We sell cutting machines from a catalogue to small fabrication shops, which now ask for bevels and shapes that a flat-bed cutter can't make.
Please design an inverted plasma cutting robot arm that hangs over its own grated table.

1. Volume: 300 cells a year.
2. Payload 10 kg, torch gear included. Reach 1,450 mm from the arm's vertical axis to its wrist.
3. The table takes sheets up to 850 x 1,700 mm and 10 mm thick, 700 to 900 mm above the floor. The torch must cut anywhere in a window of 500 x 800 mm, upright or leaning up to 45° in any direction.
4. The arm swings about its mount at 200°/s with full payload, and returns to a taught point within ±0.2 mm.
5. The cell stands on concrete against the customer's wall, which may be brick or concrete, under a 2.8 m ceiling. Fixed structure stays within 3.3 m along the wall and 2.3 m out from it. Sheets are loaded from the front, so no posts there.
6. The torch is liquid-cooled, 130 A, with a 35 mm shaft. The tool face follows ISO 9409-1-40-4-M6. The 200 V control cabinet and the plasma source stand apart and are supplied separately.
7. Sparks, spatter and metal dust are constant. No grease may drip on the work. Customers renew burnt grating themselves.
8. On loss of power the arm stays where it is. The main joints need mechanical end stops, as in ISO 10218-1.
9. No single lift on site above 300 kg.
10. Build cost below €24,000, without cabinet and source.
11. We have an assembly hall, paint line, welding bay, machining centres, lathes, saws, sheet laser and press brake. Regular suppliers do mouldings, forgings, castings, extrusions, gears, heat treatment, springs, rubber, harnesses and drives.

The designer's answer:

**What the brief asks of the arm**

1. **Six axes.** Five can point a round torch, but they leave no choice of where the wrist goes. The torch axis lies 215 mm from the wrist centre and the tip 122 mm along the torch. At 45° the wrong posture puts the wrist (215 − 122) × 0.707 = 66 mm below the tip, in the sheet. Turned half round the torch, it stands 238 mm above. The sixth axis allows that turn.

2. **Link lengths and height.** A shoulder offset of 100, an upper arm of 650 and a forearm of 700 make 1,450 mm. The mounting face is at 2,300 mm, the shoulder at 1,870 and the grate at 800. With the torch upright on a 3 mm sheet the wrist is 941 mm below the shoulder, so the torch reaches √(1,350² − 941²) + 100 + 215 = 1,283 mm from the vertical axis. The cutting window's far corner lies at 1,090 mm.

**Holding 200 kg over a table with no front posts**

3. **A portal behind the table.** Arm, mounting plate and payload weigh 170 + 29 + 10 = 209 kg. A bracket on the wall alone would load it with 209 × 9.81 × 0.95 = 1.9 kN m, plus about 0.6 kN m from the stretched arm, and the wall may be brick. A four-post frame blocks loading. So box-section uprights stand behind the table, two channel cantilevers reach forward, and struts and stays steady the portal at the wall.

4. **Cantilevers sized for stiffness.** With the arm stretched sideways, one carries about 2.8 kN at 530 mm. A 160 x 64 x 6 channel sees 2,800 × 530 / 77,200 = 19 MPa and sags 0.11 mm ahead of the crossbeam. What the crossbeams add is to be tested.

5. **A bolted arm seat.** Welding the seat into the portal would distort it, and would leave the arm no plate to be hoisted by. The 30 mm mounting plate is milled on its own, bolted to the arm, and held to the portal by six M12 screws, with shims where needed.

**Joints that hang upside down**

6. **Upper arm on one side.** An upper arm in the forearm's plane would stop it folding. Here the arm's inner face lies 150 mm to one side, so the forearm passes beside it and J3 gets +120/−155°. The price is some twist in the upper arm.

7. **Low-backlash reducers.** J1 to J3 have hollow cycloidal units behind a spur stage; the wrist has strain wave units. J1's spur play is 0.2 mm at 69 mm radius. Divided by 32.54, it is 0.13 mm at full reach. The reducer's own lost motion comes on top, and its maker must state it.

| Axis | Motor, total ratio | Rated / peak, N m | Need |
|---|---|---|---|
| J1 | 1 kW, 120 | 300 / 900 | about 72 kg m²: full speed in 0.28 s at peak |
| J2 | 1.5 kW, 150 | 490 / 1,225 | about 471 N m, arm level, load at the torch's axis (estimate) |
| J3 | 1 kW, 120 | 265 / 660 | under 200 N m, forearm level |
| J4 | 200 W, 80 | 35 / 98 | 10 × 9.81 × 0.215 = 21 N m |
| J5 | 200 W, 80 | 24 / 51 | 21 N m, and about 1 for the wrist |
| J6 | 200 W, 50 | 17 / 39 | 10 N m with the load 100 mm off axis |

   Three motor sizes serve six axes, and J1 and J2 share one reducer size. Both choices serve the price.

8. **Iron above, aluminium below.** J2 has 19 N m to spare, or 19 / (9.81 × 0.65) = 3.0 kg at the elbow. Iron is 2.7 times as heavy as aluminium, so every casting from the upper arm down is of A356. The turret hangs close to J1 and can be cast iron. In the upper arm's shank two 5 mm walls, about 70 mm high and 134 apart, carry the bending at 471,000 / (350 × 134) = 10 MPa.

9. **Wrist motors beside the wrist.** Drive shafts from the elbow would fill J4's hollow, which the cables need. J5's and J6's motors lie across the wrist housing and drive by toothed belts; mitre gears take J6 round the corner.

10. **Stops meant to absorb a runaway.** J1 stores about 440 J at full speed, by estimate. A 20 mm S355 pin in a urethane sleeve cushions a slow overrun and bends in a runaway; it is then renewed. It yields fully at 355 × 20³ / 6 = 473,000 N mm, so 440 J may bend it by 53°. Whether it still holds the dog then must be worked out, and a thicker pin drawn if not. The base is ductile iron, so that its lug outlasts the pin. J2 and J3 meet urethane buffers. All act 2° past the software limits.

11. **Sealed grease rooms.** Each large joint fills at a lower plug and vents at a higher one. Lip seals run on hardened steel tubes through J1 to J4, which keep the cables off grease and fast shafts. Eleven plugs on copper rings allow a grease change.

**Cables inside, torch hoses outside**

12. Motor and encoder wires run through the hollow joints. J1 twists its encoder cables 160° over 257 mm, or 623°/m, against the 627 they bear. At the stop, 2° further, it is 630, so J1's clips must be set farther apart.

13. Coolant, gas and cutting current run outside, because the bundles are too thick for the tubes and wear sooner. They part at a coupling box on the upper arm. A spring-loaded collision mount sits behind the torch holder.

**A grate that burns away**

14. Saw-toothed 3 mm slats interlock, 23 long and 19 cross. Eleven bearers, 190 mm apart, carry the long ones. The slats are bare steel, tacked to the tray's ledges, so the 130 A returns through sheet, slats and table welds to a lug on a leg. Worn slats are ground off.

**Making, at 300 a year**

- Links, hoods, caps and belt covers: sand-cast, then milled. Die-casting tools would not pay back at this volume, and milling hollow links from solid wastes metal and hours. Most castings have 1.5° draft; aluminium walls are mostly 4 to 7 mm, and the turret's 16.
- Portal and table: sawn sections and laser-cut plates, welded and painted. This serves the price.
- Main pinions: 16MnCr5, hobbed, case-hardened and ground in the bore.
- Cable tubes: C45, turned, induction-hardened and ground.
- Flat covers, brackets, hose plate and box: laser-cut, and bent where needed.
- Bought: motors, reducers, bearings, seals, belts, mitre gears, buffers, connectors, collision mount and torch.

**Assembly and service**

1. Weld and anchor the portal; set the table under it.
2. On the bench, fit J1's and J2's reducers and motors to the turret, then the base.
3. Add upper arm, elbow and forearm, then the arm harness.
4. Build the wrist, feed its small plugs up through J4, and bolt it on.
5. Grease, and close the covers.
6. Bolt on the mounting plate, hoist the arm by the plate's four eyebolts, and screw it to the portal.
7. Fit hose plate, box, hoses and torch.

The hose box lid lifts off without parting the gas line.

**Check against the brief**

- 300 a year: the processes suit it.
- 10 kg: to be tested. J2 holds 471 of its 490 N m, and J5 22 of 24 before the torch lead's pull. Reach 1,450 mm: met.
- Sheet size and height: met, with a 970 x 1,940 mm grate at 800 mm. At 10 mm thick a sheet weighs 113 kg; all of it on one bearer's 395 mm span gives 1,112 × 395 / (4 × 3,470) = 32 MPa, of 235.
- Cutting window: met for an upright torch. Leaning up to 45° in any direction: missed until J4 and J6 have limits that spare the torch lead. At 45° the reach is 1,234 mm leaning outward, but 1,103 leaning inward, for a corner at 1,090; all leans are then to be tested with the hoses on, within those limits.
- 200°/s: needs 3,990 rpm from J1's motor; to be tested. ±0.2 mm: to be tested.
- Space: met, at 2.94 m along the wall, 2.0 m out and 2.54 m high, with no front posts.
- Brick or concrete wall: missed until the anchors for each are chosen and the portal is shown to hold the arm without them.
- Torch and tool face: met, with a 35 mm bore in the holder, and four M6 on a 40 mm circle, a 50 mm pilot and a 25 mm recess in the flange.
- Dust, drips and grate renewal: provided for; sealing to be tested.
- Power loss and stops: every motor has a spring-applied brake; holding and a crash are to be tested.
- Lifts: met, with about 240 kg for the portal, 210 kg for the table and 200 kg for arm and plate.
- Cost: not costed. Sand castings, sawn sections and shared drives serve it, but bought parts, castings and labour must be priced against the €24,000 before release.

Weak spots I accept:

- The grate's far corner is 1,663 mm out, so long sheets must be shifted.
- A burnt cross slat comes out only after the 23 long slats that lie in it.

To be put right before release (the model still has the unnarrowed limits of J4 and J6 and the lead's present route, and lacks anchors chosen for each wall):

- With J4 and J6 both at their ends, the torch lead bends to an estimated 37 mm radius where 70 is usual, and a split hose would spill coolant beside 130 A. The software limits of J4 and J6 must be narrowed until the lead keeps 70 mm, which may cost some postures at 45° or a pause in a bevelled circle; if it leaves no posture for a lean that the window needs, the lead must be rerouted.
- J1's cable clips must be set farther apart, and its stop pin shown to hold the dog when bent, or made thicker.
- The wall struts take a share of the weight that I haven't worked out, and by estimate 17 kN each if J1 runs into its stop, while people load sheets under the arm. Anchors must be chosen for each wall and those in brick tested, and the portal must be shown to hold the arm on its floor anchors alone, in that crash too.

design.py (build123d, millimetres) builds the pieces and their assembly, and ends with product, the parts list, where each made piece names the folder of its shop programs. Its other words: bodies: what moves as one, the first standing still; joins: how the copies of a body hold; joints: a tree, each at 0 in the pose drawn; couples: gears, screws, belts and cables; order: each copy with the way it comes from, and how far; show: about six seconds of the product at work; stands: false if it is held, hung or bolted down; mounted: what a wall, door or bench holds; yearly: how many are made in a year; spec: the ratings, loads, sizes and flows of such a product; drives: what moves each axis; tools: tool points with their payload; harnesses: wires and cables with their ends, holds and runs, cut to length. Part 1 of 5:

FILE: design.py
"""Six-axis plasma cutting robot, 10 kg at 1450 mm, hanging from a steel portal over a grated table."""
import math
from bisect import bisect
from collections import defaultdict, namedtuple
from functools import cache
from itertools import accumulate

from build123d import *


O, X, Y, Z = Vector(0, 0, 0), Vector(1, 0, 0), Vector(0, 1, 0), Vector(0, 0, 1)
ADD, CUT, CLIP = Mode.ADD, Mode.SUBTRACT, Mode.INTERSECT

# ---------------------------------------------------------------- axes and pose
MOUNT_HEIGHT = 2300
SHOULDER_OUT, SHOULDER_DOWN = 100, 430
UPPER_ARM, FOREARM, WRIST = 650, 700, 100
ARM_SIDE = 150  # from the arm's middle plane to the output faces of J2 and J3
POSE = {"J1": 19, "J2": 90, "J3": 90, "J4": 72, "J5": 103, "J6": 0}
LIMITS = {"J1": (-160, 160), "J2": (-105, 140), "J3": (-155, 120), "J4": (-270, 270), "J5": (-145, 145), "J6": (-360, 360)}
# The forearm folds right back only with the upper arm lowered, and the wrist only with the torch turned across it.
FIRST = {"J3": {"J2": 0}, "J5": {"J6": 90}}

# ---------------------------------------------------------------- shop standards
DRAFT, LEAD_IN, BACKLASH = 1.5, 0.5, 0.1
PILOT_PLAY, PRESS, HEAVY_PRESS, RING_FIT = 0.04, 0.06, 0.08, 0.02
CORD, SQUEEZED = 2, 0.8  # O-rings and gaskets are squeezed to this share of their thickness
PITCH = {3: 0.5, 4: 0.7, 5: 0.8, 6: 1, 8: 1.25, 10: 1.5, 12: 1.75, 16: 2}
TAP_DRILL = {3: 2.5, 4: 3.3, 5: 4.2, 6: 5, 8: 6.8, 10: 8.5, 12: 10.2}
CLEARANCE = {3: 3.4, 4: 4.5, 5: 5.5, 6: 6.6, 8: 9, 10: 11, 12: 13.5, 16: 18}
KEY_SIZE = {3: 2.5, 4: 3, 5: 4, 6: 5, 8: 6, 10: 8, 12: 10, 16: 14}
HEAD = {3: 5.5, 4: 7, 5: 8.5, 6: 10, 8: 13, 10: 16, 12: 18, 16: 24}
CLINCH = {4: (5.4, 7.9, 2), 5: (6.4, 8.7, 2), 6: (8.7, 11, 4)}  # self-clinching nuts: hole, body and height
DRILL_POINT = 140
MARK_WIDTH = 3  # a pair of notches lines up at the zero of each axis

# ---------------------------------------------------------------- bought drive units
Ring = namedtuple("Ring", "bore outside width")
WASHERS = {4: Ring(4.3, 9, 0.8), 5: Ring(5.3, 10, 1), 6: Ring(6.4, 12, 1.6), 8: Ring(8.4, 16, 1.6), 10: Ring(10.5, 20, 2), 16: Ring(17, 30, 3)}  # ISO 7089, 300 HV
Cycloid = namedtuple("Cycloid", "flange body output length flange_from seat case_pcd out_pcd out_count screw tube bearing seal output_seal ratio")
RV50 = Cycloid(222, 182, 150, 68, 18, 42, 204, 122, 9, 10, 55, Ring(65, 85, 10), Ring(55, 68, 8), Ring(150, 165, 7), 32.54)
RV27 = Cycloid(182, 146, 120, 58, 14, 36, 165, 96, 8, 8, 40, Ring(50, 65, 7), Ring(40, 52, 7), Ring(120, 135, 7), 36.57)
OUTPUT_PILOT, GEAR_ROOM, GEAR_WIDTH, FLANGE_ROOM = 3, 20, 14, 4
SEAL_BACKING = {"J1": 7, "J2": 3, "J3": 3}  # behind a cable tube's seal; J1's is taken to the tip of its drafted boss
PASSAGE, PORT_O_RING, PORT_GROOVE = 5, 8, Ring(7.5, 12.5, SQUEEZED * CORD)  # grease and gas passages, and their seal between two faces
PLUG_THREAD, PLUG_PITCH, PLUG_FLANGE, PLUG_RING = (10, 8), 1, (14, 3), Ring(10.2, 13.5, 1)  # DIN 908 screw plug on a DIN 7603 copper ring
PLUG_SEAT, PLUG_DEPTH = (16, 4), 10
EYE_THREAD, EYE_COLLAR, EYE = (10, 17), 25, Ring(25, 45, 10)  # DIN 580 eyebolt
HOIST_THREAD, HOIST_SEAT = (12, 26), (32, 4)  # for swivel hoist rings
VENT_RADIUS, VENT_ANGLE = 44, 20  # the grease outlet in a large reducer's output face
Servo = namedtuple("Servo", "square flange stator brake encoder cap pilot pcd screw shaft shaft_length")
SERVO_100 = Servo(100, 10, 122, 30, 30, 60, 95, 115, 8, 19, 55)
SERVO_80 = Servo(80, 8, 106, 30, 28, 48, 70, 90, 6, 19, 35)
SERVO_60 = Servo(60, 6, 52, 23, 22, 38, 50, 70, 4, 11, 20)
MOTOR_PILOT, SOCKET_MOUTH = 3, 6
MODULE, PINION_TEETH, PINION_LENGTH, PINION_FACE, PINION_HUB = 1.5, 25, 30, 16, 32
Key = namedtuple("Key", "width length sunk keyway_to")
KEYS = {19: Key(6, 22, 3.5, 12.3), 11: Key(4, 14, 2.5, 7.3), 8: Key(3, 10, 1.8, 5.6)}  # DIN 6885 A, by the shaft's diameter
CENTRE_TEETH = {"J1": 92, "J2": 115, "J3": 82}
Wave = namedtuple("Wave", "output out_length body flange flange_from flange_to length cup case_pcd case_count screw")
WAVE25 = Wave(85, 14, 88, 110, 15.5, 24.5, 46, 63, 100, 8, 4)
WAVE20 = Wave(64, 8, 66, 80, 22, 28, 28, 51, 73, 6, 3)
J4_OUT_PCD, J5_OUT_PCD, J6_OUT_PCD, J6_PILOT = 68, 40, 57, 60
J4_MODULE, J4_PINION_TEETH, J4_GEAR_TEETH, J4_GEAR_WIDTH, J4_GEAR_BORE, J4_GEAR_AT = 1, 45, 72, 8, 36, 52
J4_PINION_HUB, J4_TUBE, J4_OUTPUT_BORE = 24, 28, 36
J4_SEAL, J4_TUBE_SEAL = Ring(85, 110, 8), Ring(28, 38, 7)
WRIST_BEARING, SHAFT_BEARING, WRIST_SEAL = Ring(45, 58, 7), Ring(8, 19, 6), Ring(60, 64, 2)
INPUT_SHAFT, MITRE_SHIM, J5_FLOAT = 8, Ring(8.1, 14, 0.5), 1
BELT_PITCH, BELT_WIDTH, PULLEY_TEETH, PULLEY_OUTSIDE, PULLEY_ROOT, PULLEY_GROOVE = 5, 9, 20, 30.7, 26.5, 3.2  # HTD 5M
PULLEY_FLANGE, PULLEY_LENGTH, PULLEY_TEETH_FROM, PULLEY_SCREW_AT = Ring(24, 36, 1.5), 14, 2.5, 7.5
MITRE_MODULE, MITRE_TEETH, MITRE_BACK, MITRE_HUB, MITRE_SCREW_AT, MITRE_TOE = 1.5, 20, 28, 24, 22, 11.5
Buffer = namedtuple("Buffer", "diameter height radius rise")  # its middle lies at that radius from the joint, and rises so far from the upper arm
J2_BUFFER, J3_BUFFER, BUFFER_PLATE, BUFFER_STUD = Buffer(40, 40, 134, 21), Buffer(30, 25, 108, 19), 2, (8, 10)
DIAMOND_PLAY = 0.04  # a diamond pin's lands are ground so much under size
CLIP_REACH, BUNDLES = 17, {"Cabinet cable clip": 17, "Large cable clip": 15, "Cable clip": 12, "Small cable clip": 8}

# ---------------------------------------------------------------- base
BASE_RADIUS, BASE_HEIGHT, BASE_WALL, BASE_DECK, J1_FACE, BASE_SKIRT_BORE = 130, 186, 13, 130, 150, 230
FOOT_SQUARE, FOOT_THICK, FOOT_EAR, FOOT_DOWEL = 260, 22, 24, (106, 106)
BOX_REACH, BOX_WIDTH, BOX_HEIGHT, BOX_WALL = 184, 184, 126, 13
PANEL_WIDTH, PANEL_HEIGHT, PANEL_THICK = 178, 124, 4
SOCKET_Y, SOCKET_CUTOUT, SOCKET_SCREWS = (56, -4), (35, 65), (32, 83)  # size 10 B bulkhead housings, 57 wide over their levers
BOARD_Y, BOARD_SIZE, BOARD_SCREWS, BOARD_THICK, BOARD_STAND = -48, (46, 76), (36, 66), 1.6, 8
STOP_ANGLE, STOP_RADIUS, STOP_SLEEVE, STOP_SOCKET = 150, 174, Ring(20, 30, 46), 45
BASE_LUG_RADIUS, BASE_LUG_ROOT, BASE_LUG_BOTTOM = 22, (122, 28, 6), 164
STOP_SCREW, STOP_SCREW_UP, STOP_GROOVE = (8, 16), 28, (9, 1.5)
J1_MARK_ANGLE, GAUGE_ANGLE = -98, -38

# ---------------------------------------------------------------- turret and its hood
RING_DIAMETER, RING_TOP, RING_BOTTOM, RING_RECESS = 305, 180, 218, 260
STEP_DIAMETER, STEP_BOTTOM = 250, 254
MOTOR_ANGLE, TURRET_WALL, SHOULDER_WALL_AT = 80, 16, 48
TURRET_ROWS = [(205, -116, 146, 0, 142, 2.1, 0), (258, -108, 174, 0, 146, 3, 0), (330, -75, 198, 0, 146, 4, 0), (390, -44, 213, 0, 112, 4.5, 0),
               (550, -24, 220, 0, 100, 5, 0)]
TURRET_END = (120, "z")
HOOD_HEEL, HOOD_HOLLOW, HOOD_BARREL, HOOD_TOE = (-68, -285, 24), (-62, -432, -40), (97, -430, 118), (153, -287, 26)
TURRET_HOOD = [HOOD_HEEL, HOOD_HOLLOW, HOOD_BARREL, HOOD_TOE]
TURRET_HOOD_DEPTH, HOOD_WALL, HOOD_EDGE, HOOD_NOTCH, GASKET = 169, 5, 22, (-40, 64, 133), 2
FOAM, FOAM_WIDTH, FOAM_GAP = 10, 10, 7  # the seal round the hood's notch
PINION_ROOM, PINION_ROOM_PAST = 46, 13  # a pinion's bore, and how far it runs past the shaft
DOG_PROFILE, DOG_NOTCH, DOG_NOTCH_FLOOR = [(140, -181), (180, -185, 14), (180, -216, 20), (159, -252), (140, -252)], (40, 75, 11), 242
RECESS_RADII, RECESS_FLOOR, RECESS_CORNER = (120, 180), 104, 12  # where the upper arm's lug runs round the shoulder
TURRET_ROOM_DEPTH, CHEEK_POCKET = 84, [(-58, -250, 10), (-40, -292, 14), (22, -308, 14), (58, -250, 10)]
BROW_POCKET, BROW_POCKET_REACH = [(-40, -263, 9), (-72, -264, 9), (-72, -283, 10), (-62, -283, 10)], (40, 138)  # cored between the gear rooms of J1 and J2
LUG_WIDTH, LUG_FLOOR, STOP_GAP, J3_LUG = 40, 15, 4, 25
OVERRUN = 2  # from a software limit to where the buffer touches
CLIP_PLATE, CLIP_PLATE_WIDTH, CLIP_PLATE_AT, CLIP_PLATE_SPOTS = 4, 22, -8, ((20, -456), (56, -456))  # its screws lie clear of the J1 motor
J1_CLIP_DOWN, J2_CLIP_AT = 398, (92, 66)

# ---------------------------------------------------------------- upper arm
ARM_ROWS = [(-101, -101, 101, 0, 80, 5, 38), (45, -94, 94, 0, 81, 5, 38), (135, -75, 75, 0, 84, 4.5, 38), (330, -70, 70, 0, 84, 4, 38),
            (530, -72, 72, 0, 80, 4.5, 38), (612, -84, 84, 0, 78, 5, 38), (739, -89, 89, 0, 77, 5, 38)]
ARM_ENDS = dict(start=(101, "z"), end=(89, "z"))
ARM_PARTING, ARM_HUB_WALL, ARM_WALL, ARM_SHANK, ARM_FLOOR, ARM_RIM, ARM_GATE_FLAT = 38, 7, 5, (175, 505), 20, 82, 98
Cap = namedtuple("Cap", "outside opening pcd height")
SHOULDER_CAP, ELBOW_CAP = Cap(178, 144, 164, 18), Cap(152, 114, 138, 20)
WINDOW_AT, WINDOW_LENGTH, WINDOW_WIDTH, WINDOW_RIM, WINDOW_COVER = 340, 320, 56, 13, 2
ARM_CLIPS, ARM_CLIP_HEIGHT, HOSE_PADS, HOSE_PAD_Y, HOSE_PAD_TOP = (215, 465), 54, (130, 320), 37, 107
HOSE_PAD_PITCH, LIMITER, LIMITER_HEAD = 21, Ring(6.6, 10, 6), (14, 1.5)

# ---------------------------------------------------------------- elbow
ELBOW_ROWS = [(-92, -120, 50, -58, 58, 6, 0), (-83, -122, 92, -61, 61, 6, 0), (-62, -124, 126, -62, 62, 6, 0), (-32, -126, 146, -62, 62, 6, 0), (4, -126, 153, -62, 62, 6, 0),
              (38, -126, 147, -62, 62, 6, 0), (68, -125, 127, -62, 62, 6, 0), (90, -124, 96, -63, 63, 5, 0), (110, -123, 77, -64, 63, 4, 0), (135, -121, 68, -64, 63, 3.2, 0),
              (150, -120, 65, -60, 60, 3, 0), (162, -119, 61, -56, 56, 3, 0), (169, -116, 57, -52, 52, 3, 0), (172, -108, 50, -45, 45, 3, 0)]
ELBOW_TOP, ELBOW_BOTTOM = -ELBOW_ROWS[0][0], ELBOW_ROWS[-1][0]
ELBOW_WALL, ELBOW_FLOOR, ELBOW_PAD, ELBOW_RIM, ELBOW_LEDGE = 5, 120, 65, 12, 14
HATCH, HATCH_CORNER, HATCH_SCREWS, HATCH_COVER = 88, 18, 90, (106, 14, 2)  # over the J4 motor
ELBOW_HOOD, ELBOW_HOOD_DEPTH, ELBOW_HOOD_WALL, J3_PAD, J3_PAD_X = [(60, 0, 85), (-38, -6, 80)], 55, 4, 122, 71
BRACKET_SPOTS, BRACKET_THICK, BRACKET_HEIGHT = [(-7, 46), (7, 46)], 2, 30
J3_STOP_ANGLE, J3_STOP_WIDTH = 244, 22
J4_FACE, COLLAR_DIAMETER, COLLAR_BOTTOM = 193, 121, 190
J4_BOSS, J4_BOSS_CORNER, J4_GEAR_ROOM, SUMP_FLOOR = 66, 14, 76, 164  # the boss round the pinion's bore, the gear's bore, and the floor of the cored room behind them

# ---------------------------------------------------------------- forearm and wrist
FOREARM_ROWS = [(191, -52, 52, -47, 47, 5, 0), (300, -56, 56, -47, 47, 6, 0), (418, -61, 61, -47, 47, 6, 0)]
FOREARM_TOP, FOREARM_END, FOREARM_FLANGE = 191, 424, 12
FOREARM_WALL, FOREARM_FLOOR, FOREARM_THROAT = 4, 10, 34
WRIST_WIDTH, WRIST_DEPTH, WRIST_CROWN, WRIST_CORNER, WRIST_SIDE, WRIST_FLANGE = 154, 98, 2, 16, 52, 14
FORK_GAP, FORK_DEPTH = 86, 108
WRIST_TOP = FOREARM - FOREARM_END
WRIST_WALL, J5_MOTOR_AT, J6_MOTOR_AT, MOTOR_WINDOW = 5, 225, 150, 64
MOTOR_PLATE, MOTOR_EARS, BELT_COVER_WALL = 4, 77, 3.5
BODY_DIAMETER, BODY_HALF, BODY_NOSE, BODY_BORE, BODY_WALL = 84, 40.5, 46, 52, 8
J5_FACE = WRIST_SIDE - WAVE20.flange_from
J6_FACE = BODY_NOSE + WAVE20.length
TRUNNION_END, TRUNNION_FLANGE, FLANGE_BORE = 31, 6, 20
FLANGE_PILOT, FLANGE_PCD, FLANGE_RECESS, FLANGE_COLLAR, FLANGE_COLLAR_THICK = 50, 40, (25, 6), 69, 8  # ISO 9409-1-40-4-M6

# ---------------------------------------------------------------- torch and hose gear
MOUNT_DIAMETER, MOUNT_LENGTH, MOUNT_LEAD_AT = 72, 50, 11
SPACER_DIAMETER, SPACER_WAIST, SPACER_LENGTH, SPACER_FOOT, SPACER_HEAD, TOOL_SPIGOT = 56, 28, 40, 7, 9, 4  # slim enough to pass the fork at the ends of J5
HOLDER_WIDTH, HOLDER_HEIGHT, HOLDER_BACK, HOLDER_GAP, HOLDER_CORNER, HOLDER_SCREWS = 60, 58, 25, 1, 11, (48, 23)
TORCH_DIAMETER, TORCH_TIP, TORCH_TAIL, NOZZLE_DIAMETER, NOZZLE_FROM = 35, 122, 40, 45, 65
HOSE_PLATE, HOSE_PLATE_WIDTH, HOSE_PLATE_THICK, HOSE_PLATE_LIP, HOSE_PLATE_BEND = (-35, 460), (-72, 58), 4, 20, 5
HOSE_BOX_AT, HOSE_BOX, HOSE_BOX_SHEET, HOSE_BOX_LIP, HOSE_ASIDE, HOSE_INLET = 225, (246, 100, 80), 2, 36, 18, 33
HOSES = {"Large hose clamp": 35, "Hose clamp": 30, "Small hose clamp": 28}  # each bore is under its bundle's size, so that it grips
HOSE_HEIGHT, HOSE_CLAMPS, HOSE_CLAMP_SCREWS, GROMMET = 29, ((-6, -22, 50), (424, -38, -74)), 52, Ring(40, 44, 8)  # DIN 3015-1, group 5

# ---------------------------------------------------------------- portal and table
PORTAL_FRONT, PORTAL_BACK, PORTAL_SPAN, PORTAL_TOP, WALL_AT = -530, -850, 2330, 2378, -950
UPRIGHT, CHANNEL, STRUT, PACKER = (120, 50, 4), (160, 64, 6), (60, 60, 4), (40, 50)
FOOT_PLATE, ANCHORS = (440, 220, 12), (380, 160)
BATTEN, BATTEN_FIRST, BATTEN_PITCH = (160, 10), 330, 560
CANTILEVER_END, CANTILEVER_SPAN, CANTILEVER_MITRE, CANTILEVER_SCREW_AT = 175, 380, 60, 35
MOUNT_PLATE, GUSSET = (350, 380, 30), (190, 160, 8)
MOUNT_SEAT_WIDTH, MOUNT_SEAT_THICK, MOUNT_SCREW_PITCH, MOUNT_EYES = 314, 28, 140, (140, 140)
CLAMP_PLATE, CLAMP_PLATES = (160, 80, 10), (1100, 560, 75)
STRUT_Y, BRACE_REACH, STAY, STAY_REACH, STAY_HEIGHTS = 160, 200, 20, 400, (1085, 2295)
WALL_PLATE, STAY_PLATE, STAY_ANCHORS = (220, 110, 12), (50, 110, 8), ((0, -38), (0, 38))  # let in flush with the wall
WALL_ANCHORS, WALL_PLATE_DROP = ((-80, 0), (80, 0)), 15  # a hammer drill passes beside the tubes and under the crossbeams
TABLE_CORNER, TABLE_HEIGHT, TABLE_TUBE, TABLE_RAIL, TABLE_SHELF = (-110, -1570), 720, (50, 50, 3), 1010, 210
TABLE_RUNNER, TABLE_TIES, TIES_AT = 1035, (220, 345, 345), -1290
BEARER, BEARERS = (40, 40, 2), 11
TRAY_AT, TRAY, TRAY_ANGLE = (565, -320), (970, 1940), (40, 40, 4)
SLAT_THICK, LONG_SLATS, LONG_PITCH, CROSS_SLATS, CROSS_PITCH = 3, 23, 40, 19, 96
TOOTH_DEPTH, TOOTH_TIP, TOOTH_GULLET = 12, 4, 8
FLOOR_TUBE, FLOOR_TIES, FLOOR_SILL = (30, 30, 2), (90, 460, 1000), 2160
SHEET_AT, SHEET = (590, -295), (540, 860, 3)


# ================================================================ features
# A group of like holes: where they enter, the way out, screw size (or diameter), depth, kind, a counterbore (diameter, depth), and a fine thread's pitch.
Holes = namedtuple("Holes", "spots out size depth kind sink fine", defaults=[None, None])
# A stepped bore: (diameter, depth) from its mouth inward; each step has a lead-in.
Seat = namedtuple("Seat", "at out steps")
# A zero mark: the root of the notch on a machined face, the way out of that face, the way the notch runs out, its depth and length.
Mark = namedtuple("Mark", "at out along depth length", defaults=[8])


def polar(radius, angle):
    return radius * math.cos(math.radians(angle)), radius * math.sin(math.radians(angle))


def circle_of(frame, pcd, count, z=0, start=0):
    return [frame.from_local_coords((*polar(pcd / 2, start + 360 * k / count), z)) for k in range(count)]


def corners(width, height):
    return [(u * width / 2, v * height / 2) for u, v in ((1, 1), (-1, 1), (-1, -1), (1, -1))]


def facing(at, out):
    return Plane(origin=at, z_dir=out)


def turned(profile, frame=Plane.XY, mode=ADD):
    """Revolves (radius, height) corners about the frame's z; a third number rounds that corner."""
    with BuildSketch(Plane(frame.origin, frame.x_dir, -frame.y_dir)) as half:
        with BuildLine():
            Polyline([p[:2] for p in profile], close=True)
        make_face()
        for p in profile:
            if len(p) > 2:
                fillet(half.vertices().sort_by_distance(p[:2])[0], p[2])
    revolve(half.sketch, Axis(frame.origin, frame.z_dir), mode=mode)


def rod(diameter, start, end, frame=Plane.XY, mode=ADD):
    with Locations(frame.offset((start + end) / 2)):
        Cylinder(diameter / 2, abs(end - start), mode=mode)


def boss(at, out, diameter, length, mode=ADD):
    """A cast boss whose top is at `at`; it widens by the draft toward its root."""
    radius = diameter / 2
    turned([(0, 0), (radius, 0), (radius + lean(length), -length), (0, -length)], facing(at, out), mode)


def lean(height):
    return height * math.tan(math.radians(DRAFT))


def roof(at, out, pull):
    """Trims a cast face so that it falls away from the parting on both sides."""
    for side in (1, -1):
        split(bisect_by=Plane(at, z_dir=out + pull * side * lean(1)), keep=Keep.BOTTOM)


def block(x0, x1, y0, y1, z0, z1, mode=ADD, corner=0, frame=Plane.XY):
    with BuildSketch(frame.offset(z0)) as plan:
        with Locations(((x0 + x1) / 2, (y0 + y1) / 2)):
            RectangleRounded(x1 - x0, y1 - y0, corner) if corner else Rectangle(x1 - x0, y1 - y0)
    extrude(plan.sketch, z1 - z0, mode=mode)


def pitch_of(holes):
    return holes.fine or PITCH.get(holes.size, 0)


def drill_depth(holes):
    """How deep the drill's full diameter goes."""
    return holes.depth + {"tap": 3 * pitch_of(holes), "ream": 1}.get(holes.kind, 0)


def drill_size(holes):
    if holes.kind.startswith("tap"):
        return holes.size - holes.fine if holes.fine else TAP_DRILL[holes.size]
    return CLEARANCE[holes.size] if holes.kind == "clear" else round(holes.size - 0.2 * holes.kind.startswith("ream"), 1)


def drill(*groups):
    for holes in groups:
        core, deep = drill_size(holes) / 2, drill_depth(holes)
        radius = core if holes.kind == "clear" else holes.size / 2
        profile = [(0, 0), (radius, 0), (radius, -holes.depth)]
        if holes.sink:
            profile[1:2] = [(holes.sink[0] / 2, 0), (holes.sink[0] / 2, -holes.sink[1]), (radius, -holes.sink[1])]
        if deep > holes.depth:
            profile += [(core, -holes.depth), (core, -deep), (0, -deep - core / math.tan(math.radians(DRILL_POINT / 2)))]
        else:
            profile.append((0, -deep))
        with BuildPart(mode=Mode.PRIVATE) as hole:
            turned(profile)
        with Locations(*[facing(spot, holes.out) for spot in holes.spots]):
            add(hole.part, mode=CUT)


def clinched(holes):
    """The plain holes that take a group's self-clinching nuts."""
    return holes._replace(size=CLINCH[holes.size][0])


def bore(*seats):
    for seat in seats:
        profile, top = [(0, 0)], 0
        for diameter, depth in seat.steps:
            profile += [(diameter / 2 + LEAD_IN, -top), (diameter / 2, -top - LEAD_IN), (diameter / 2, -depth)]
            top = depth
        turned(profile + [(0, -top)], facing(seat.at, seat.out), CUT)


def notch(*marks):
    for mark in marks:
        with BuildSketch(Plane(mark.at + mark.along * mark.length / 2, mark.along, mark.out)) as slot:
            SlotOverall(mark.length, MARK_WIDTH)
        extrude(slot.sketch, -mark.depth, mode=CUT)


def ray(angle):
    return Vector(polar(1, angle))


def turning(profile, *holes):
    with BuildPart() as piece:
        turned(profile)
        drill(*holes)
    return piece.part


def arcs_of(circles, inset=0):
    """The arcs (centre, radius, from, to) of a band laid anticlockwise round (x, y, radius) circles; a negative radius is hollow."""
    normals = [math.degrees(math.atan2(b[1] - a[1], b[0] - a[0]) - math.acos((a[2] - b[2]) / math.dist(a[:2], b[:2]))) for a, b in zip(circles, circles[1:] + circles[:1])]
    return [(Vector(x, y), r - inset, start, start + ((end - start) % 360 if r > 0 else -((start - end) % 360)))
            for (x, y, r), start, end in zip(circles, normals[-1:] + normals, normals)]


def contour(circles, frame=Plane.XY, inset=0):
    arcs = [[centre + Vector(polar(radius, a)) for a in (start, (start + end) / 2, end)] for centre, radius, start, end in arcs_of(circles, inset)]
    with BuildSketch(frame) as outline:
        with BuildLine():
            for arc, following in zip(arcs, arcs[1:] + arcs[:1]):
                ThreePointArc(*arc)
                Line(arc[2], following[0])
        make_face()
    return outline.sketch


def oblong(x0, x1, y0, y1, r):
    return [(x1 - r, y1 - r, r), (x0 + r, y1 - r, r), (x0 + r, y0 + r, r), (x1 - r, y0 + r, r)]


def swung(circles, angle):
    """An outline turned about the origin."""
    return [(*tuple(Vector(x, y).rotate(Axis.Z, angle))[:2], r) for x, y, r in circles]


def pillow(circles, frame, height, edge=0, inset=0):
    """An outline drawn up from the frame (down, if the height is negative) with draft, its far edge rounded."""
    way = frame.z_dir * math.copysign(1, height)
    with BuildPart(mode=Mode.PRIVATE) as form:
        extrude(contour(circles, frame, inset), abs(height), dir=way)
        draft([f for f in form.faces() if abs(f.normal_at().dot(way)) < 0.5], Plane(frame.origin, z_dir=way), DRAFT)
        if edge:
            fillet(form.faces().sort_by(Axis(frame.origin, way))[-1].edges(), edge)
    return form.part


def flank(module, teeth, radius):
    """Half the angle that an involute tooth of 20 degrees takes up at that radius."""
    base = module * teeth / 2 * math.cos(math.radians(20))
    involute = lambda a: math.tan(a) - a
    return math.degrees((math.pi / 2 - BACKLASH / module) / teeth + involute(math.radians(20)) - involute(math.acos(min(base / radius, 1))))


def gear_outline(module, teeth):
    pitch = module * teeth / 2
    radii = (pitch - 1.25 * module, pitch, pitch + module + 0.1)
    rising, falling = ([polar(r, side * flank(module, teeth, r)) for r in radii] for side in (-1, 1))
    with BuildLine() as tooth:
        ThreePointArc(*rising)
        Line(rising[2], falling[2])
        ThreePointArc(*falling[::-1])
        Line(falling[0], polar(radii[0], 360 / teeth - flank(module, teeth, radii[0])))
    return Face(Wire([edge.rotate(Axis.Z, 360 * k / teeth) for k in range(teeth) for edge in tooth.edges()]))


def folded(path, thickness, frame, width, inside=None):
    """A strip bent along its middle line; the inside radius is one thickness unless it is given."""
    with BuildSketch(frame) as edge:
        with BuildLine():
            FilletPolyline(path, radius=(inside or thickness) + thickness / 2)
        trace(line_width=thickness)
    extrude(edge.sketch, width / 2, both=True)


# ---------------------------------------------------------------- lofted links
def section(x, y0, y1, z0, z1, n, mid, slope, side, spans=12):
    """The outline across X at x: y0 to y1 wide at height mid, z0 to z1 high; n is 2 for an ellipse, 6 for nearly square."""
    y, half, edges = (y0 + y1) / 2, (y1 - y0) / 2, []
    for high in (z1 - mid, z0 - mid)[:2 - side]:
        leaning = min(slope * abs(high), 0.6 * half)
        turns = [k * math.pi / 400 for k in range(401)]
        rise = [abs(math.sin(t)) ** (2 / n) if 0 < k < 400 else 0 for k, t in enumerate(turns)]
        fine = [Vector(x, y + (half - leaning * r) * math.copysign(abs(math.cos(t)) ** (2 / n), math.cos(t)), mid + high * r) for t, r in zip(turns, rise)]
        run = [0, *accumulate((b - a).length for a, b in zip(fine, fine[1:]))]
        spots = [(bisect(run, s := run[-1] * k / spans) - 1, s) for k in range(1, spans)]
        points = [fine[0], *(fine[i] + (fine[i + 1] - fine[i]) * ((s - run[i]) / (run[i + 1] - run[i])) for i, s in spots), fine[-1]]
        ways = [Vector(0, -leaning, way * high).normalized() * (run[-1] / spans) for way in (1, -1)]
        edges.append(Edge.make_spline(points, ways, parameters=list(range(spans + 1)), scale=False))
    return Wire([edges[0], Edge.make_line((x, y0, mid), (x, y1, mid))] if side else edges)


def rounded(row, depth, how):
    """Rows that close an end over depth, as a dome or as a barrel about z."""
    x, y0, y1, z0, z1, n, mid = row
    y, rows = (y0 + y1) / 2, []
    for f in (0.12, 0.2, 0.3, 0.4, 0.5, 0.6, 0.7, 0.8, 0.87, 0.93, 0.97, 0.99, 1):
        fz = f if how == "dome" else 1 - (1 - f) ** 4 * 1.3
        rows.append((x + depth * (1 - math.sqrt(1 - f * f)), y + (y0 - y) * f, y + (y1 - y) * f, mid + (z0 - mid) * fz, mid + (z1 - mid) * fz, n, mid))
    return rows


def even(rows):
    """Rows at even steps, on curves that pass through the given ones and never overshoot them."""
    steps = [math.hypot(b[0] - a[0], max(abs(v - u) for u, v in zip(a[1:5], b[1:5]))) for a, b in zip(rows, rows[1:])]
    rates = [[(v - u) / h for u, v in zip(a, b)] for a, b, h in zip(rows, rows[1:], steps)]
    slopes = [rates[0], *([2 * p * q / (p + q) if p * q > 0 else 0 for p, q in zip(a, b)] for a, b in zip(rates, rates[1:])), rates[-1]]
    out, count = [], min(max(round(sum(steps) / 15), 12), 48)
    for i in range(count):
        s, k = i * sum(steps) / (count - 1), 0
        while k < len(steps) - 1 and s > steps[k]:
            s, k = s - steps[k], k + 1
        t, h = s / steps[k], steps[k]
        out.append([(1 + 2 * t) * (1 - t) ** 2 * a + t * (1 - t) ** 2 * h * p + t * t * (3 - 2 * t) * b + t * t * (t - 1) * h * q
                    for a, b, p, q in zip(rows[k], rows[k + 1], slopes[k], slopes[k + 1])])
    return out


def lofted(rows, wall=0, start=None, end=None, side=0, frame=Plane.XY, spans=12):
    """A smooth solid along X through rows (x, y0, y1, z0, z1, n, mid). With a wall: the room inside. With side=1: the half above mid."""
    neighbours = lambda rows: [(rows[max(k - 1, 0)], rows[min(k + 1, len(rows) - 1)]) for k in range(len(rows))]
    rows = [(r[0], *(r[i] + wall * math.hypot(1, (b[i] - a[i]) / (b[0] - a[0])) * (1 if i % 2 else -1) for i in range(1, 5)), *r[5:]) for r, (a, b) in zip(rows, neighbours(rows))]
    if start:
        rows = rounded((rows[0][0] + wall, *rows[0][1:]), start[0] - wall, start[1]) + rows[1:]
    if end:
        rows = rows[:-1] + rounded((rows[-1][0] - wall, *rows[-1][1:]), wall - end[0], end[1])[::-1]
    rows = [(*r[:6], r[6] - side * bool(wall)) for r in even(rows)]
    steep = [min(math.hypot(1, max(abs(b[1] - a[1]), abs(b[2] - a[2])) / (b[0] - a[0])), 4) for a, b in neighbours(rows)]
    return Solid.make_loft([frame * section(*r, lean(s), side, spans) for r, s in zip(rows, steep)])


# ================================================================ the three main joints
# A joint's frame, in its housing: the origin on the reducer's output face, z toward the motor, x toward the pinion.
Drive = namedtuple("Drive", "name frame unit servo motor")


def main_drive(name, frame, unit, servo, plugs):
    """The motor's frame has its origin on the flange, z along the shaft and y toward the plugs."""
    spot = frame.from_local_coords((MODULE * (CENTRE_TEETH[name] + PINION_TEETH) / 2, 0, unit.length + 3 + servo.shaft_length))
    return Drive(name, frame, unit, servo, Plane(spot, plugs.cross(-frame.z_dir), -frame.z_dir))


SHOULDER = Vector(SHOULDER_OUT, 0, -SHOULDER_DOWN)
J1 = main_drive("J1", Plane((0, 0, -J1_FACE), X.rotate(Axis.Z, MOTOR_ANGLE), -Z), RV50, SERVO_80, X)
J2 = main_drive("J2", Plane(SHOULDER - Y * ARM_SIDE, X.rotate(Axis.Y, -MOTOR_ANGLE), Y), RV50, SERVO_100, -Z)
J3 = main_drive("J3", Plane((0, -ARM_SIDE, 0), X, Y), RV27, SERVO_80, -X)
J4_FRAME = Plane.XY.offset(-J4_FACE)
J4_MOTOR = Plane((-J4_MODULE * (J4_GEAR_TEETH + J4_PINION_TEETH) / 2, 0, -ELBOW_FLOOR), -X, -Z)


def gear_seat(drive):
    """Pilot and gear room, tail bearing, relief, lip seal and the way for the cable tube."""
    unit = drive.unit
    floor = unit.length + GEAR_ROOM - unit.seat
    behind = floor + unit.bearing.width
    steps = [(unit.body, floor), (unit.bearing.outside + RING_FIT, behind), (unit.bearing.outside - 6, behind + 1), (unit.seal.outside, behind + 1 + unit.seal.width),
             (unit.tube + 5, behind + 1 + unit.seal.width + SEAL_BACKING[drive.name])]
    return Seat(drive.frame.offset(unit.seat).origin, -drive.frame.z_dir, steps)


def motor_seat(drive):
    """The motor's pilot squeezes an O-ring against the floor of the first step."""
    return Seat(drive.motor.origin, drive.frame.z_dir, [(drive.servo.pilot, MOTOR_PILOT + SQUEEZED * CORD), (PINION_ROOM, drive.servo.shaft_length + PINION_ROOM_PAST)])


def case_taps(drive):
    unit = drive.unit
    return Holes(circle_of(drive.frame, unit.case_pcd, 8, unit.seat, 22.5), -drive.frame.z_dir, unit.screw, 2 * unit.screw, "tap")


def motor_taps(frame, servo):
    return Holes(circle_of(frame, servo.pcd, 4, 0, 45), -frame.z_dir, servo.screw, 18 if servo is SERVO_100 else 10, "tap")


def output_spots(frame, unit, z):
    return circle_of(frame, unit.out_pcd, unit.out_count, z)


def output_dowel(frame, unit, side):
    """It stands between two screws. side: 1 if the frame's z points into the reducer, -1 if it points into the link."""
    return Holes(circle_of(frame, unit.out_pcd, 1, 0, side * 4.5 * 360 / unit.out_count), -Z, 8, 11 if side < 0 else 10, "ream")


def vent_spot(frame, side, z=0):
    return frame.from_local_coords((*polar(VENT_RADIUS, side * VENT_ANGLE), z))


def grease_port(spot, out, through=0, sunk=PLUG_SEAT[1]):
    """The plug's flange is tightened on the floor of a counterbore. The thread is blind, or goes through a wall that thick."""
    return Holes([spot], out, PLUG_THREAD[0], through or sunk + PLUG_DEPTH, "tap through" if through else "tap", (PLUG_SEAT[0], sunk), PLUG_PITCH)


def passage(port, length, diameter=8):
    """The drilling that goes on from a plug's thread."""
    return Holes(port.spots, port.out, diameter, length, "drill")


def grease_ports(drive, radius, height, angles):
    """Through the housing's wall into the gear room."""
    ways = [drive.frame.x_dir.rotate(Axis(O, drive.frame.z_dir), a) for a in angles]
    return [grease_port(drive.frame.offset(height).origin + way * radius, way, radius - drive.unit.body / 2 + 1) for way in ways]


def stop_face(centre, angle, reach, inner, outer, corner=5):
    """Two corners of a cast stop, anticlockwise. Their face lies `reach` beside the radius at that angle: a buffer meets it squarely."""
    side = 1 if reach > 0 else -1
    y = reach + side * corner
    spots = [Vector(centre) + Vector(x, y).rotate(Axis.Z, angle) for x in (math.sqrt(inner ** 2 - y ** 2), outer - corner)]
    return [(spot.X, spot.Y, corner) for spot in spots[::side]]


def stop_angles(joint, zero):
    """Where the buffers' carrier stands at the upper and at the lower stop."""
    low, high = LIMITS[joint]
    return zero + high + OVERRUN, zero + low - OVERRUN


def on_side(centre, radius, angle, y):
    """A point beside a level joint: the angle counts from +x up toward +z."""
    x, z = polar(radius, angle)
    return Vector(centre[0] + x, y, centre[1] + z)


def side_plane(y):
    """For outlines in (x, z); its normal is -y."""
    return Plane.XZ.offset(-y)


# ================================================================ base
PANEL = Plane((-BOX_REACH, 0, -BOX_HEIGHT / 2), -Y, -X)
PANEL_SPOTS = corners(PANEL_WIDTH - 14, PANEL_HEIGHT - 14)
FOOT_SPOTS = corners(FOOT_SQUARE, FOOT_SQUARE)
DOWEL_SPOTS = [(side * FOOT_DOWEL[0], side * FOOT_DOWEL[1]) for side in (-1, 1)]
BASE_BOLTS = Holes([Vector(x, y, -FOOT_THICK) for x, y in FOOT_SPOTS], -Z, 16, FOOT_THICK, "clear", (34, 1))
BASE_DOWELS = Holes([Vector(spot) for spot in DOWEL_SPOTS], Z, 12, 13, "ream")
BASE_FIXTURE = Holes([Vector(spot) for spot in corners(174, 222)], Z, 6, FOOT_THICK, "clear")  # it is screwed to the mill's table by these
BASE_OUTPUT = Holes(output_spots(Plane.XY, RV50, -BASE_DECK), Z, RV50.screw, J1_FACE - BASE_DECK, "clear", (18, 1))
BASE_SEAT = Seat(Vector(0, 0, -J1_FACE - OUTPUT_PILOT), -Z, [(RV50.output, OUTPUT_PILOT), (RV50.tube - 1, J1_FACE + OUTPUT_PILOT - BASE_DECK)])
BASE_PANEL_TAPS = Holes([PANEL.from_local_coords(spot) for spot in PANEL_SPOTS], -X, 5, 12, "tap")
BASE_OUTPUT_DOWEL = output_dowel(Plane.XY.offset(-J1_FACE), RV50, -1)
DECK_MIDDLE = (BASE_DECK + J1_FACE) / 2
DECK_RADIUS = BASE_RADIUS - lean(DECK_MIDDLE)
# J1 is filled from below; air and old grease leave above the reducer, through its carrier and the deck.
BASE_VENT = grease_port(ray(-VENT_ANGLE) * (DECK_RADIUS + 0.5) - Z * DECK_MIDDLE, ray(-VENT_ANGLE))
BASE_VENT_WAY = passage(BASE_VENT, DECK_RADIUS - VENT_RADIUS + 8)
BASE_VENT_RISER = Holes([vent_spot(Plane.XY, -1, -J1_FACE)], -Z, PASSAGE, J1_FACE - DECK_MIDDLE, "drill")
BASE_GAUGE_TAP = Holes([ray(GAUGE_ANGLE) * DECK_RADIUS - Z * DECK_MIDDLE], ray(GAUGE_ANGLE), 10, 12, "tap")  # for the dial gauge that checks J1's zero
BASE_MARK = Mark(ray(J1_MARK_ANGLE) * (BASE_RADIUS - 7) - Z * BASE_HEIGHT, -Z, ray(J1_MARK_ANGLE), 16)
STOP_AT = ray(STOP_ANGLE) * STOP_RADIUS - Z * BASE_LUG_BOTTOM
BASE_LUG = swung([(STOP_RADIUS, 0, BASE_LUG_RADIUS), *[(BASE_LUG_ROOT[0], side * BASE_LUG_ROOT[1], BASE_LUG_ROOT[2]) for side in (1, -1)]], STOP_ANGLE)
BASE_STOP_SEAT = Seat(STOP_AT, -Z, [(STOP_SLEEVE.bore, STOP_SOCKET)])
BASE_STOP_TAP = Holes([STOP_AT + ray(STOP_ANGLE) * (BASE_LUG_RADIUS + 1) + Z * STOP_SCREW_UP], ray(STOP_ANGLE), STOP_SCREW[0], BASE_LUG_RADIUS + 2 - STOP_SLEEVE.bore / 2, "tap through")
BATTERY_AT = Vector(-138, BOX_WALL + 2 - BOX_WIDTH / 2, -48)
BASE_BATTERY = Holes([Vector(BATTERY_AT.X, -BOX_WIDTH / 2, BATTERY_AT.Z + side * 14) for side in (-1, 1)], -Y, 5, BOX_WALL + 2, "clear", (11, 5))
FOOT_OUTLINE = [c for a in range(45, 360, 90) for c in ((*polar(186, a - 24), -50), (*polar(FOOT_SQUARE / math.sqrt(2), a), FOOT_EAR), (*polar(186, a + 24), -50), (0, 0, BASE_RADIUS + 4))]
BOX_OUTLINE = oblong(-BOX_REACH - 30, -40, -BOX_WIDTH / 2, BOX_WIDTH / 2, 14)
BASE_HUB, PILLAR = RV50.output + 20, 16
BASE_CLIP = Plane((-84, -CLIP_REACH, -72), Y, Z)
BASE_CLIP_TAP = Holes([BASE_CLIP.origin], Z, 5, 12, "tap")
BASE_EARTH = Plane((-126, 63, -99), Z, -X)  # behind the panel
BASE_EARTH_TAP = Holes([BASE_EARTH.origin], -X, 5, 13, "tap")


@cache
def base_skin():
    with BuildPart() as skin:
        turned([(0, 0), (BASE_RADIUS, 0), (BASE_RADIUS - lean(BASE_HEIGHT), -BASE_HEIGHT, 3), (BASE_SKIRT_BORE / 2 + 1, -BASE_HEIGHT, 3),
                (BASE_SKIRT_BORE / 2, -J1_FACE, 5), (BASE_HUB / 2 + 2, -J1_FACE), (BASE_HUB / 2, BASE_SEAT.at.Z), (0, BASE_SEAT.at.Z)], Plane.XY.rotated((0, 0, 180)))
        add(pillow(FOOT_OUTLINE, Plane.XY, -FOOT_THICK, 3))
        add(pillow(BOX_OUTLINE, Plane.XY, -BOX_HEIGHT, 6))
        add(pillow(BASE_LUG, Plane.XY, -BASE_LUG_BOTTOM, 3, -lean(BASE_LUG_BOTTOM)))
    return skin.part


@cache
def base_room():
    inside, half = BASE_RADIUS - BASE_WALL, -BATTERY_AT.Y
    with BuildPart() as room:
        turned([(0, 0), (inside, 0), (inside - lean(BASE_DECK), -BASE_DECK, 8), (0, -BASE_DECK)])
        block(-half, half, BOX_WALL - BOX_HEIGHT / 2, BOX_HEIGHT / 2 - BOX_WALL, 80 - BOX_REACH, 0, corner=8, frame=PANEL)
        boss(BASE_CLIP.origin, Z, PILLAR, BASE_DECK, CUT)
        block(-24, 10, -10, 24, -24, -5, CUT, 6, BASE_EARTH)
        boss(BASE_EARTH.origin, -X, PILLAR, 6, CUT)
    return room.part


def make_base():
    with BuildPart() as base:
        add(base_skin())
        split(bisect_by=PANEL, keep=Keep.BOTTOM)
        add(base_room(), mode=CUT)
        bore(BASE_SEAT, BASE_STOP_SEAT)
        drill(BASE_BOLTS, BASE_DOWELS, BASE_FIXTURE, BASE_OUTPUT, BASE_OUTPUT_DOWEL, BASE_PANEL_TAPS, BASE_BATTERY, BASE_CLIP_TAP, BASE_EARTH_TAP)
        drill(BASE_VENT_WAY, BASE_VENT, BASE_VENT_RISER, BASE_GAUGE_TAP, BASE_STOP_TAP)
        notch(BASE_MARK)
    return base.part


# J1's stop pin hangs from a lug behind the base and meets the dog on the turret's ring. Its sleeve cushions an overrun at drive torque (6 kN).
# A runaway bends the pin, which stays on the dog and is then renewed; the base is of ductile iron, so that its lug outlasts the pin
PIN_RADIUS = (STOP_SLEEVE.bore - PILOT_PLAY) / 2
GROOVE_FROM, GROOVE_TO, GROOVE_RADIUS = -STOP_SCREW_UP - STOP_GROOVE[0] / 2, STOP_GROOVE[0] / 2 - STOP_SCREW_UP, STOP_SLEEVE.bore / 2 - STOP_GROOVE[1]
STOP_PIN_PROFILE = [(0, -STOP_SOCKET), (PIN_RADIUS - 1, -STOP_SOCKET), (PIN_RADIUS, 1 - STOP_SOCKET), (PIN_RADIUS, GROOVE_FROM), (GROOVE_RADIUS, GROOVE_FROM), (GROOVE_RADIUS, GROOVE_TO),
                    (PIN_RADIUS, GROOVE_TO), (PIN_RADIUS, STOP_SLEEVE.width - 1), (PIN_RADIUS - 1, STOP_SLEEVE.width), (0, STOP_SLEEVE.width)]


def make_stop_pin():
    return turning(STOP_PIN_PROFILE)


PANEL_HOLES = Holes([Vector(x, y, PANEL_THICK) for x, y in PANEL_SPOTS], Z, 5, PANEL_THICK, "clear")
PANEL_SOCKET_TAPS = Holes([Vector(x - y0, y, PANEL_THICK) for y0 in SOCKET_Y for x, y in corners(*SOCKET_SCREWS)], Z, 4, PANEL_THICK, "tap through")
PANEL_BOARD_TAPS = Holes([Vector(x - BOARD_Y, y, PANEL_THICK) for x, y in corners(*BOARD_SCREWS)], Z, 3, PANEL_THICK, "tap through")


def make_connector_panel():
    with BuildPart() as panel:
        with BuildSketch():
            RectangleRounded(PANEL_WIDTH, PANEL_HEIGHT, 6)
            with Locations(*[(-y, 0) for y in SOCKET_Y]):
                RectangleRounded(*SOCKET_CUTOUT, 3, mode=CUT)
        extrude(amount=PANEL_THICK)
        drill(PANEL_HOLES, PANEL_SOCKET_TAPS, PANEL_BOARD_TAPS)
    return panel.part


def make_battery_board():
    with BuildPart() as board:
        with BuildSketch():
            Rectangle(*BOARD_SIZE)
            with Locations(*corners(*BOARD_SCREWS)):
                Circle(1.6, mode=CUT)
        extrude(amount=BOARD_THICK)
    return board.part


# ================================================================ turret
DOWNWARD = Plane(O, -Z, -Y)
SHOULDER_XZ = (SHOULDER_OUT, -SHOULDER_DOWN)
J2_SEAT_Y, J3_SEAT_Y = RV50.seat - ARM_SIDE, RV27.seat - ARM_SIDE
TURRET_HOOD_SPOTS = [on_side(circle, circle[2] - 7, angle, 0) for circle, angle in ((HOOD_HEEL, 190), (HOOD_BARREL, 215), (HOOD_BARREL, 290), (HOOD_BARREL, 13))]
TURRET_HOOD_TAPS = Holes(TURRET_HOOD_SPOTS, Y, 5, 11, "tap")
TURRET_CLIPS = [Plane((CLIP_PLATE_SPOTS[0][0], CLIP_PLATE_AT, -J1_CLIP_DOWN), -X, Y), Plane((*J2_CLIP_AT, CLIP_PLATE_SPOTS[0][1] + 3), Z, X)]
TURRET_CLIP_TAPS = Holes([Vector(x, CLIP_PLATE_AT - CLIP_PLATE, z) for x, z in CLIP_PLATE_SPOTS], Y, 5, 12, "tap")
DOG_ANGLE = STOP_ANGLE - 180
DOG_FACES = [Plane.XY.rotated((0, 0, angle)) for angle in stop_angles("J1", STOP_ANGLE)]  # x points at the pin as it touches
# Hoist rings go into the dog, into the ring's back and into the shoulder's crown: on these the folded arm is carried and turned over
HOIST_DOWN = RING_TOP + 24
TURRET_HOIST_TAPS = [Holes([spot], out, *HOIST_THREAD, "tap", HOIST_SEAT) for spot, out in
                     ((ray(DOG_ANGLE) * DOG_PROFILE[1][0] - Z * HOIST_DOWN, ray(DOG_ANGLE)), (Vector(-RING_DIAMETER / 2 - 1, 0, -HOIST_DOWN), -X), (SHOULDER - Vector(0, 40, TURRET_END[0]), -Z))]
TURRET_FIXTURE = Holes([Vector(*polar(140, angle), -RING_TOP) for angle in (12, 50, 120, 168)], Z, 6, RING_BOTTOM - RING_TOP, "clear")  # for the mill's table
# The two ends of the recess in the flank are the stops of J2.
J2_STOPS = [stop_face(SHOULDER_XZ, angle, side * (LUG_WIDTH / 2 + J2_BUFFER.height), RECESS_RADII[0] + 6, RECESS_RADII[1] + 80)
            for angle, side in zip(stop_angles("J2", -POSE["J2"]), (1, -1))]
TURRET_CHEEK = [*J2_STOPS[0], *J2_STOPS[1], (*SHOULDER_XZ, -RECESS_RADII[0])]
# Both fillers lie at the bottom of their rooms as the robot hangs. J2 vents from the top of its pinion's room, through the turret's front
J2_VENT = grease_port(Vector(196, -38, -310), X, sunk=12)
J2_VENT_WAY = passage(J2_VENT, J2_VENT.spots[0].X - J2.motor.origin.X - 6)
TURRET_PORTS = [*grease_ports(J1, STEP_DIAMETER / 2, 83, (MOTOR_ANGLE - 180,)), *grease_ports(J2, RV50.flange / 2 + 3, 68, (MOTOR_ANGLE + 90,)), J2_VENT]

TURRET_MARKS = [Mark(ray(J1_MARK_ANGLE) * (RING_RECESS / 2 - 3) - Z * RING_TOP, Z, ray(J1_MARK_ANGLE), 2, 30), Mark(on_side(SHOULDER_XZ, RV50.flange / 2 - 2, -90, J2_SEAT_Y), -Y, -Z, 10)]
J1_PAD, J2_PAD, J2_BOSS, SEAL_BOSS = 86, 102, 138, 78
J1_SEAL_END = gear_seat(J1).at.Z - gear_seat(J1).steps[-1][1]
J1_PAD_FACE = Plane(J1.motor.origin, -X, Z)
J1_PAD_OUTLINE = oblong(J1.motor.origin.X - J1_PAD / 2 - 4, J1.motor.origin.X + J1_PAD / 2 + 4, -STEP_BOTTOM - 30, -RING_TOP - 20, 6)
STEP_UNDERSIDE = Plane.XY.offset(-STEP_BOTTOM).rotated((DRAFT, 0, 0))


def j1_pad():
    with BuildPart() as pad:
        add(pillow(J1_PAD_OUTLINE, side_plane(0), -J1.motor.origin.Y - J1_PAD / 2 - 2))
        split(bisect_by=Plane.XY.offset(J1.motor.origin.Z - 5).rotated((DRAFT, 0, 0)))
    return pad.part


def round_notch(margin, top):
    """A drafted block that stands that far round the hood's notch."""
    left, right, deep = HOOD_NOTCH
    return pillow(oblong(left - margin, right + margin, -STEP_BOTTOM - 40, top, 6), side_plane(0), -deep - margin)


def plinth():
    """It carries the step's underside on over the hood's seal, and passes under the stop pin."""
    return split(round_notch(FOAM_WIDTH + 3, -RING_TOP - 29), STEP_UNDERSIDE, mode=Mode.PRIVATE)


def hoist_boss():
    """On the ring's back; its top is faced with the ring."""
    back, half = TURRET_HOIST_TAPS[1].spots[0].X, HOIST_SEAT[0] / 2 + 3
    for side in (1, -1):
        add(pillow(oblong(back, back + 2 * half, -HOIST_DOWN - half, 4 - RING_TOP, 6), side_plane(0), side * half, 3))


def dog():
    """A swelling of the ring that runs out into the turret's front. It is cast up to the parting; its second face is milled."""
    with BuildPart() as swelling:
        turned(DOG_PROFILE, Plane.XY.rotated((0, 0, 90)))
        split(bisect_by=side_plane(0))
        split(bisect_by=Plane(DOG_FACES[0].y_dir * STOP_SLEEVE.outside / 2, z_dir=DOG_FACES[0].y_dir))
    return swelling.part


DOG_NOTCH_OUTLINE = oblong(RING_DIAMETER / 2 + 1, RING_DIAMETER / 2 + DOG_NOTCH[0], -STOP_SLEEVE.outside / 2, DOG_NOTCH[1] - STOP_SLEEVE.outside / 2, DOG_NOTCH[2])
DOG_NOTCH_FRAME = DOG_FACES[1].offset(-DOG_NOTCH_FLOOR)


@cache
def turret_deck():
    """The ring and step that house the J1 gears; their flat faces fall away from the parting by the draft."""
    with BuildPart() as deck:
        for diameter, bottom in ((RING_DIAMETER, RING_BOTTOM), (STEP_DIAMETER, STEP_BOTTOM)):
            with BuildPart():
                turned([(0, -RING_TOP), (diameter / 2, -RING_TOP), (diameter / 2, -bottom - 0.5, 10), (0, -bottom - 0.5)], Plane.XY.rotated((0, 0, 180)))
                roof((0, 0, -bottom), -Z, Y)
        turned([(0, -RING_BOTTOM), (SEAL_BOSS / 2, -RING_BOTTOM), (SEAL_BOSS / 2, J1_SEAL_END + 2), (0, J1_SEAL_END)])
        add(plinth())
        add(j1_pad())
        add(dog())
        hoist_boss()
    return deck.part


def lug_recess():
    """It widens toward the upper arm by the draft, and has its true size at the buffers' middle."""
    middle, deep = ARM_SIDE - J2_BUFFER.rise - RECESS_FLOOR, ARM_SIDE - RECESS_FLOOR
    with BuildPart() as recess:
        boss(SHOULDER - Y * RECESS_FLOOR, Y, 2 * RECESS_RADII[1], deep)
        add(pillow(TURRET_CHEEK, side_plane(-RECESS_FLOOR), deep, inset=-lean(middle)), mode=CUT)
        upright = recess.edges().filter_by(lambda edge: edge.bounding_box().size.Y > deep - 1)
        fillet(upright.filter_by(lambda edge: edge.geom_type != GeomType.LINE).sort_by_distance(SHOULDER)[-2:], RECESS_CORNER)
    return recess.part


@cache
def turret_skin():
    with BuildPart() as skin:
        add(lofted(TURRET_ROWS, end=TURRET_END, side=1, frame=DOWNWARD))
        add(lug_recess(), mode=CUT)
        boss(SHOULDER + Y * J2_SEAT_Y, -Y, RV50.flange + 0.4, -J2_SEAT_Y)
    return skin.part


def turret_flank():
    """The iron that stays behind the recess and its stops."""
    with BuildPart() as flank:
        block(-RING_DIAMETER, RING_DIAMETER, -2 * SHOULDER_DOWN, 0, TURRET_ROOM_DEPTH, ARM_SIDE, frame=side_plane(0))
        add(pillow(CHEEK_POCKET, side_plane(-TURRET_ROOM_DEPTH), ARM_SIDE - TURRET_ROOM_DEPTH), mode=CUT)
    return flank.part


@cache
def turret_room():
    with BuildPart() as room:
        add(lofted(TURRET_ROWS, TURRET_WALL, end=TURRET_END, side=1, frame=DOWNWARD))
        add(turret_flank(), mode=CUT)
        split(bisect_by=Plane.XY.offset(3 - STEP_BOTTOM).rotated((DRAFT, 0, 0)), keep=Keep.BOTTOM)
        split(bisect_by=Plane.XY.offset(-SHOULDER_DOWN + 75).rotated((-DRAFT, 0, 0)))
        split(bisect_by=Plane.YZ.offset(HOOD_NOTCH[1]).rotated((0, 0, -DRAFT)), keep=Keep.BOTTOM)
        block(-RING_DIAMETER / 2, HOOD_NOTCH[0], -9, 5, -STEP_BOTTOM - 32, -RING_BOTTOM, CUT)  # the lintel behind the gasket
        boss(SHOULDER - Y * SHOULDER_WALL_AT, Y, RV50.flange - 4, 70, CUT)
        add(pillow(TURRET_HOOD, side_plane(0), SHOULDER_WALL_AT, 5, TURRET_WALL - 2))
        boss(SHOULDER + Y * (J2_SEAT_Y + gear_seat(J2).steps[-1][1]), Y, SEAL_BOSS + 20, 20, CUT)
        boss(J2.motor.origin + Y * 3, Y, J2_BOSS, 83, CUT)
        extrude(contour(BROW_POCKET, Plane.YZ.offset(BROW_POCKET_REACH[0])), BROW_POCKET_REACH[1] - BROW_POCKET_REACH[0])
        for spot in TURRET_CLIP_TAPS.spots:
            boss(spot, Y, PILLAR, 90, CUT)
        boss(TURRET_HOIST_TAPS[2].spots[0] + Vector(0, 15, 22), Y, 36, 30, CUT)
    return room.part


def make_turret():
    with BuildPart() as turret:
        add(turret_skin())
        add(turret_room(), mode=CUT)
        add(turret_deck())
        split(bisect_by=Plane.XY.offset(-RING_TOP), keep=Keep.BOTTOM)
        rod(RING_RECESS, -RING_TOP, gear_seat(J1).at.Z, mode=CUT)
        block(-J2_PAD / 2, J2_PAD / 2, -J2_PAD / 2, J2_PAD / 2, J2.motor.origin.Y, 0, CUT, 10, J2.motor)
        block(-J1_PAD, J1_PAD, -J1_PAD, J1_PAD / 2, -5, 0, CUT, frame=J1_PAD_FACE)
        rod(gear_seat(J1).steps[-1][0], J1_SEAL_END - 1, J1_SEAL_END, mode=CUT)
        for drive in (J1, J2):
            bore(gear_seat(drive), motor_seat(drive))
            drill(case_taps(drive), motor_taps(drive.motor, drive.servo))
        extrude(contour(DOG_NOTCH_OUTLINE, DOG_NOTCH_FRAME), DOG_NOTCH_FLOOR - RING_TOP, mode=CUT)
        drill(TURRET_FIXTURE, TURRET_HOOD_TAPS, TURRET_CLIP_TAPS, *TURRET_HOIST_TAPS, J2_VENT_WAY, *TURRET_PORTS)
        notch(*TURRET_MARKS)
    return turret.part


# It holds one clip far down the axis of J1 and, on its leg, one far out on that of J2.
# Both are closed round the harness, and the plate then slides in behind the J1 motor
CLIP_PLATE_HOLES = Holes([Vector(x, CLIP_PLATE_AT, z) for x, z in CLIP_PLATE_SPOTS], Y, 5, CLIP_PLATE, "clear")
CLIP_PLATE_TAPS = [Holes([clip.origin], clip.z_dir, 5, CLIP_PLATE, "tap through") for clip in TURRET_CLIPS]


def make_clip_plate():
    (x, z), half = CLIP_PLATE_SPOTS[0], CLIP_PLATE_WIDTH / 2
    flat, leg = CLIP_PLATE_AT - CLIP_PLATE / 2, J2_CLIP_AT[0] - CLIP_PLATE / 2
    with BuildPart() as plate:
        folded([(x - half, flat), (leg, flat), (leg, J2_CLIP_AT[1] + half)], CLIP_PLATE, Plane.XY.offset(z), CLIP_PLATE_WIDTH)
        block(x - half, x + half, z, half - J1_CLIP_DOWN, 0, CLIP_PLATE, frame=side_plane(CLIP_PLATE_AT))
        drill(CLIP_PLATE_HOLES, *CLIP_PLATE_TAPS)
    return plate.part


# ---------------------------------------------------------------- motor hoods: the rim lies on y = 0
HOOD_FOOT = 10
TURRET_HOOD_HOLES = Holes([spot + Y * HOOD_FOOT for spot in TURRET_HOOD_SPOTS], Y, 5, HOOD_FOOT, "clear", (12, 1.5))


def hood_form(outline, depth, holes, wall=0):
    """A hood's outside, or with a wall its inside; a flute runs down to each screw."""
    with BuildPart() as form:
        add(pillow(outline, side_plane(0), wall - depth, HOOD_EDGE - 3 - wall, wall))
        for spot in holes.spots:
            boss(spot - Y * (HOOD_FOOT + 1) * bool(wall), -Y, 2 * HEAD[holes.size] + 1 + 2 * wall, depth, CUT)
    return form.part
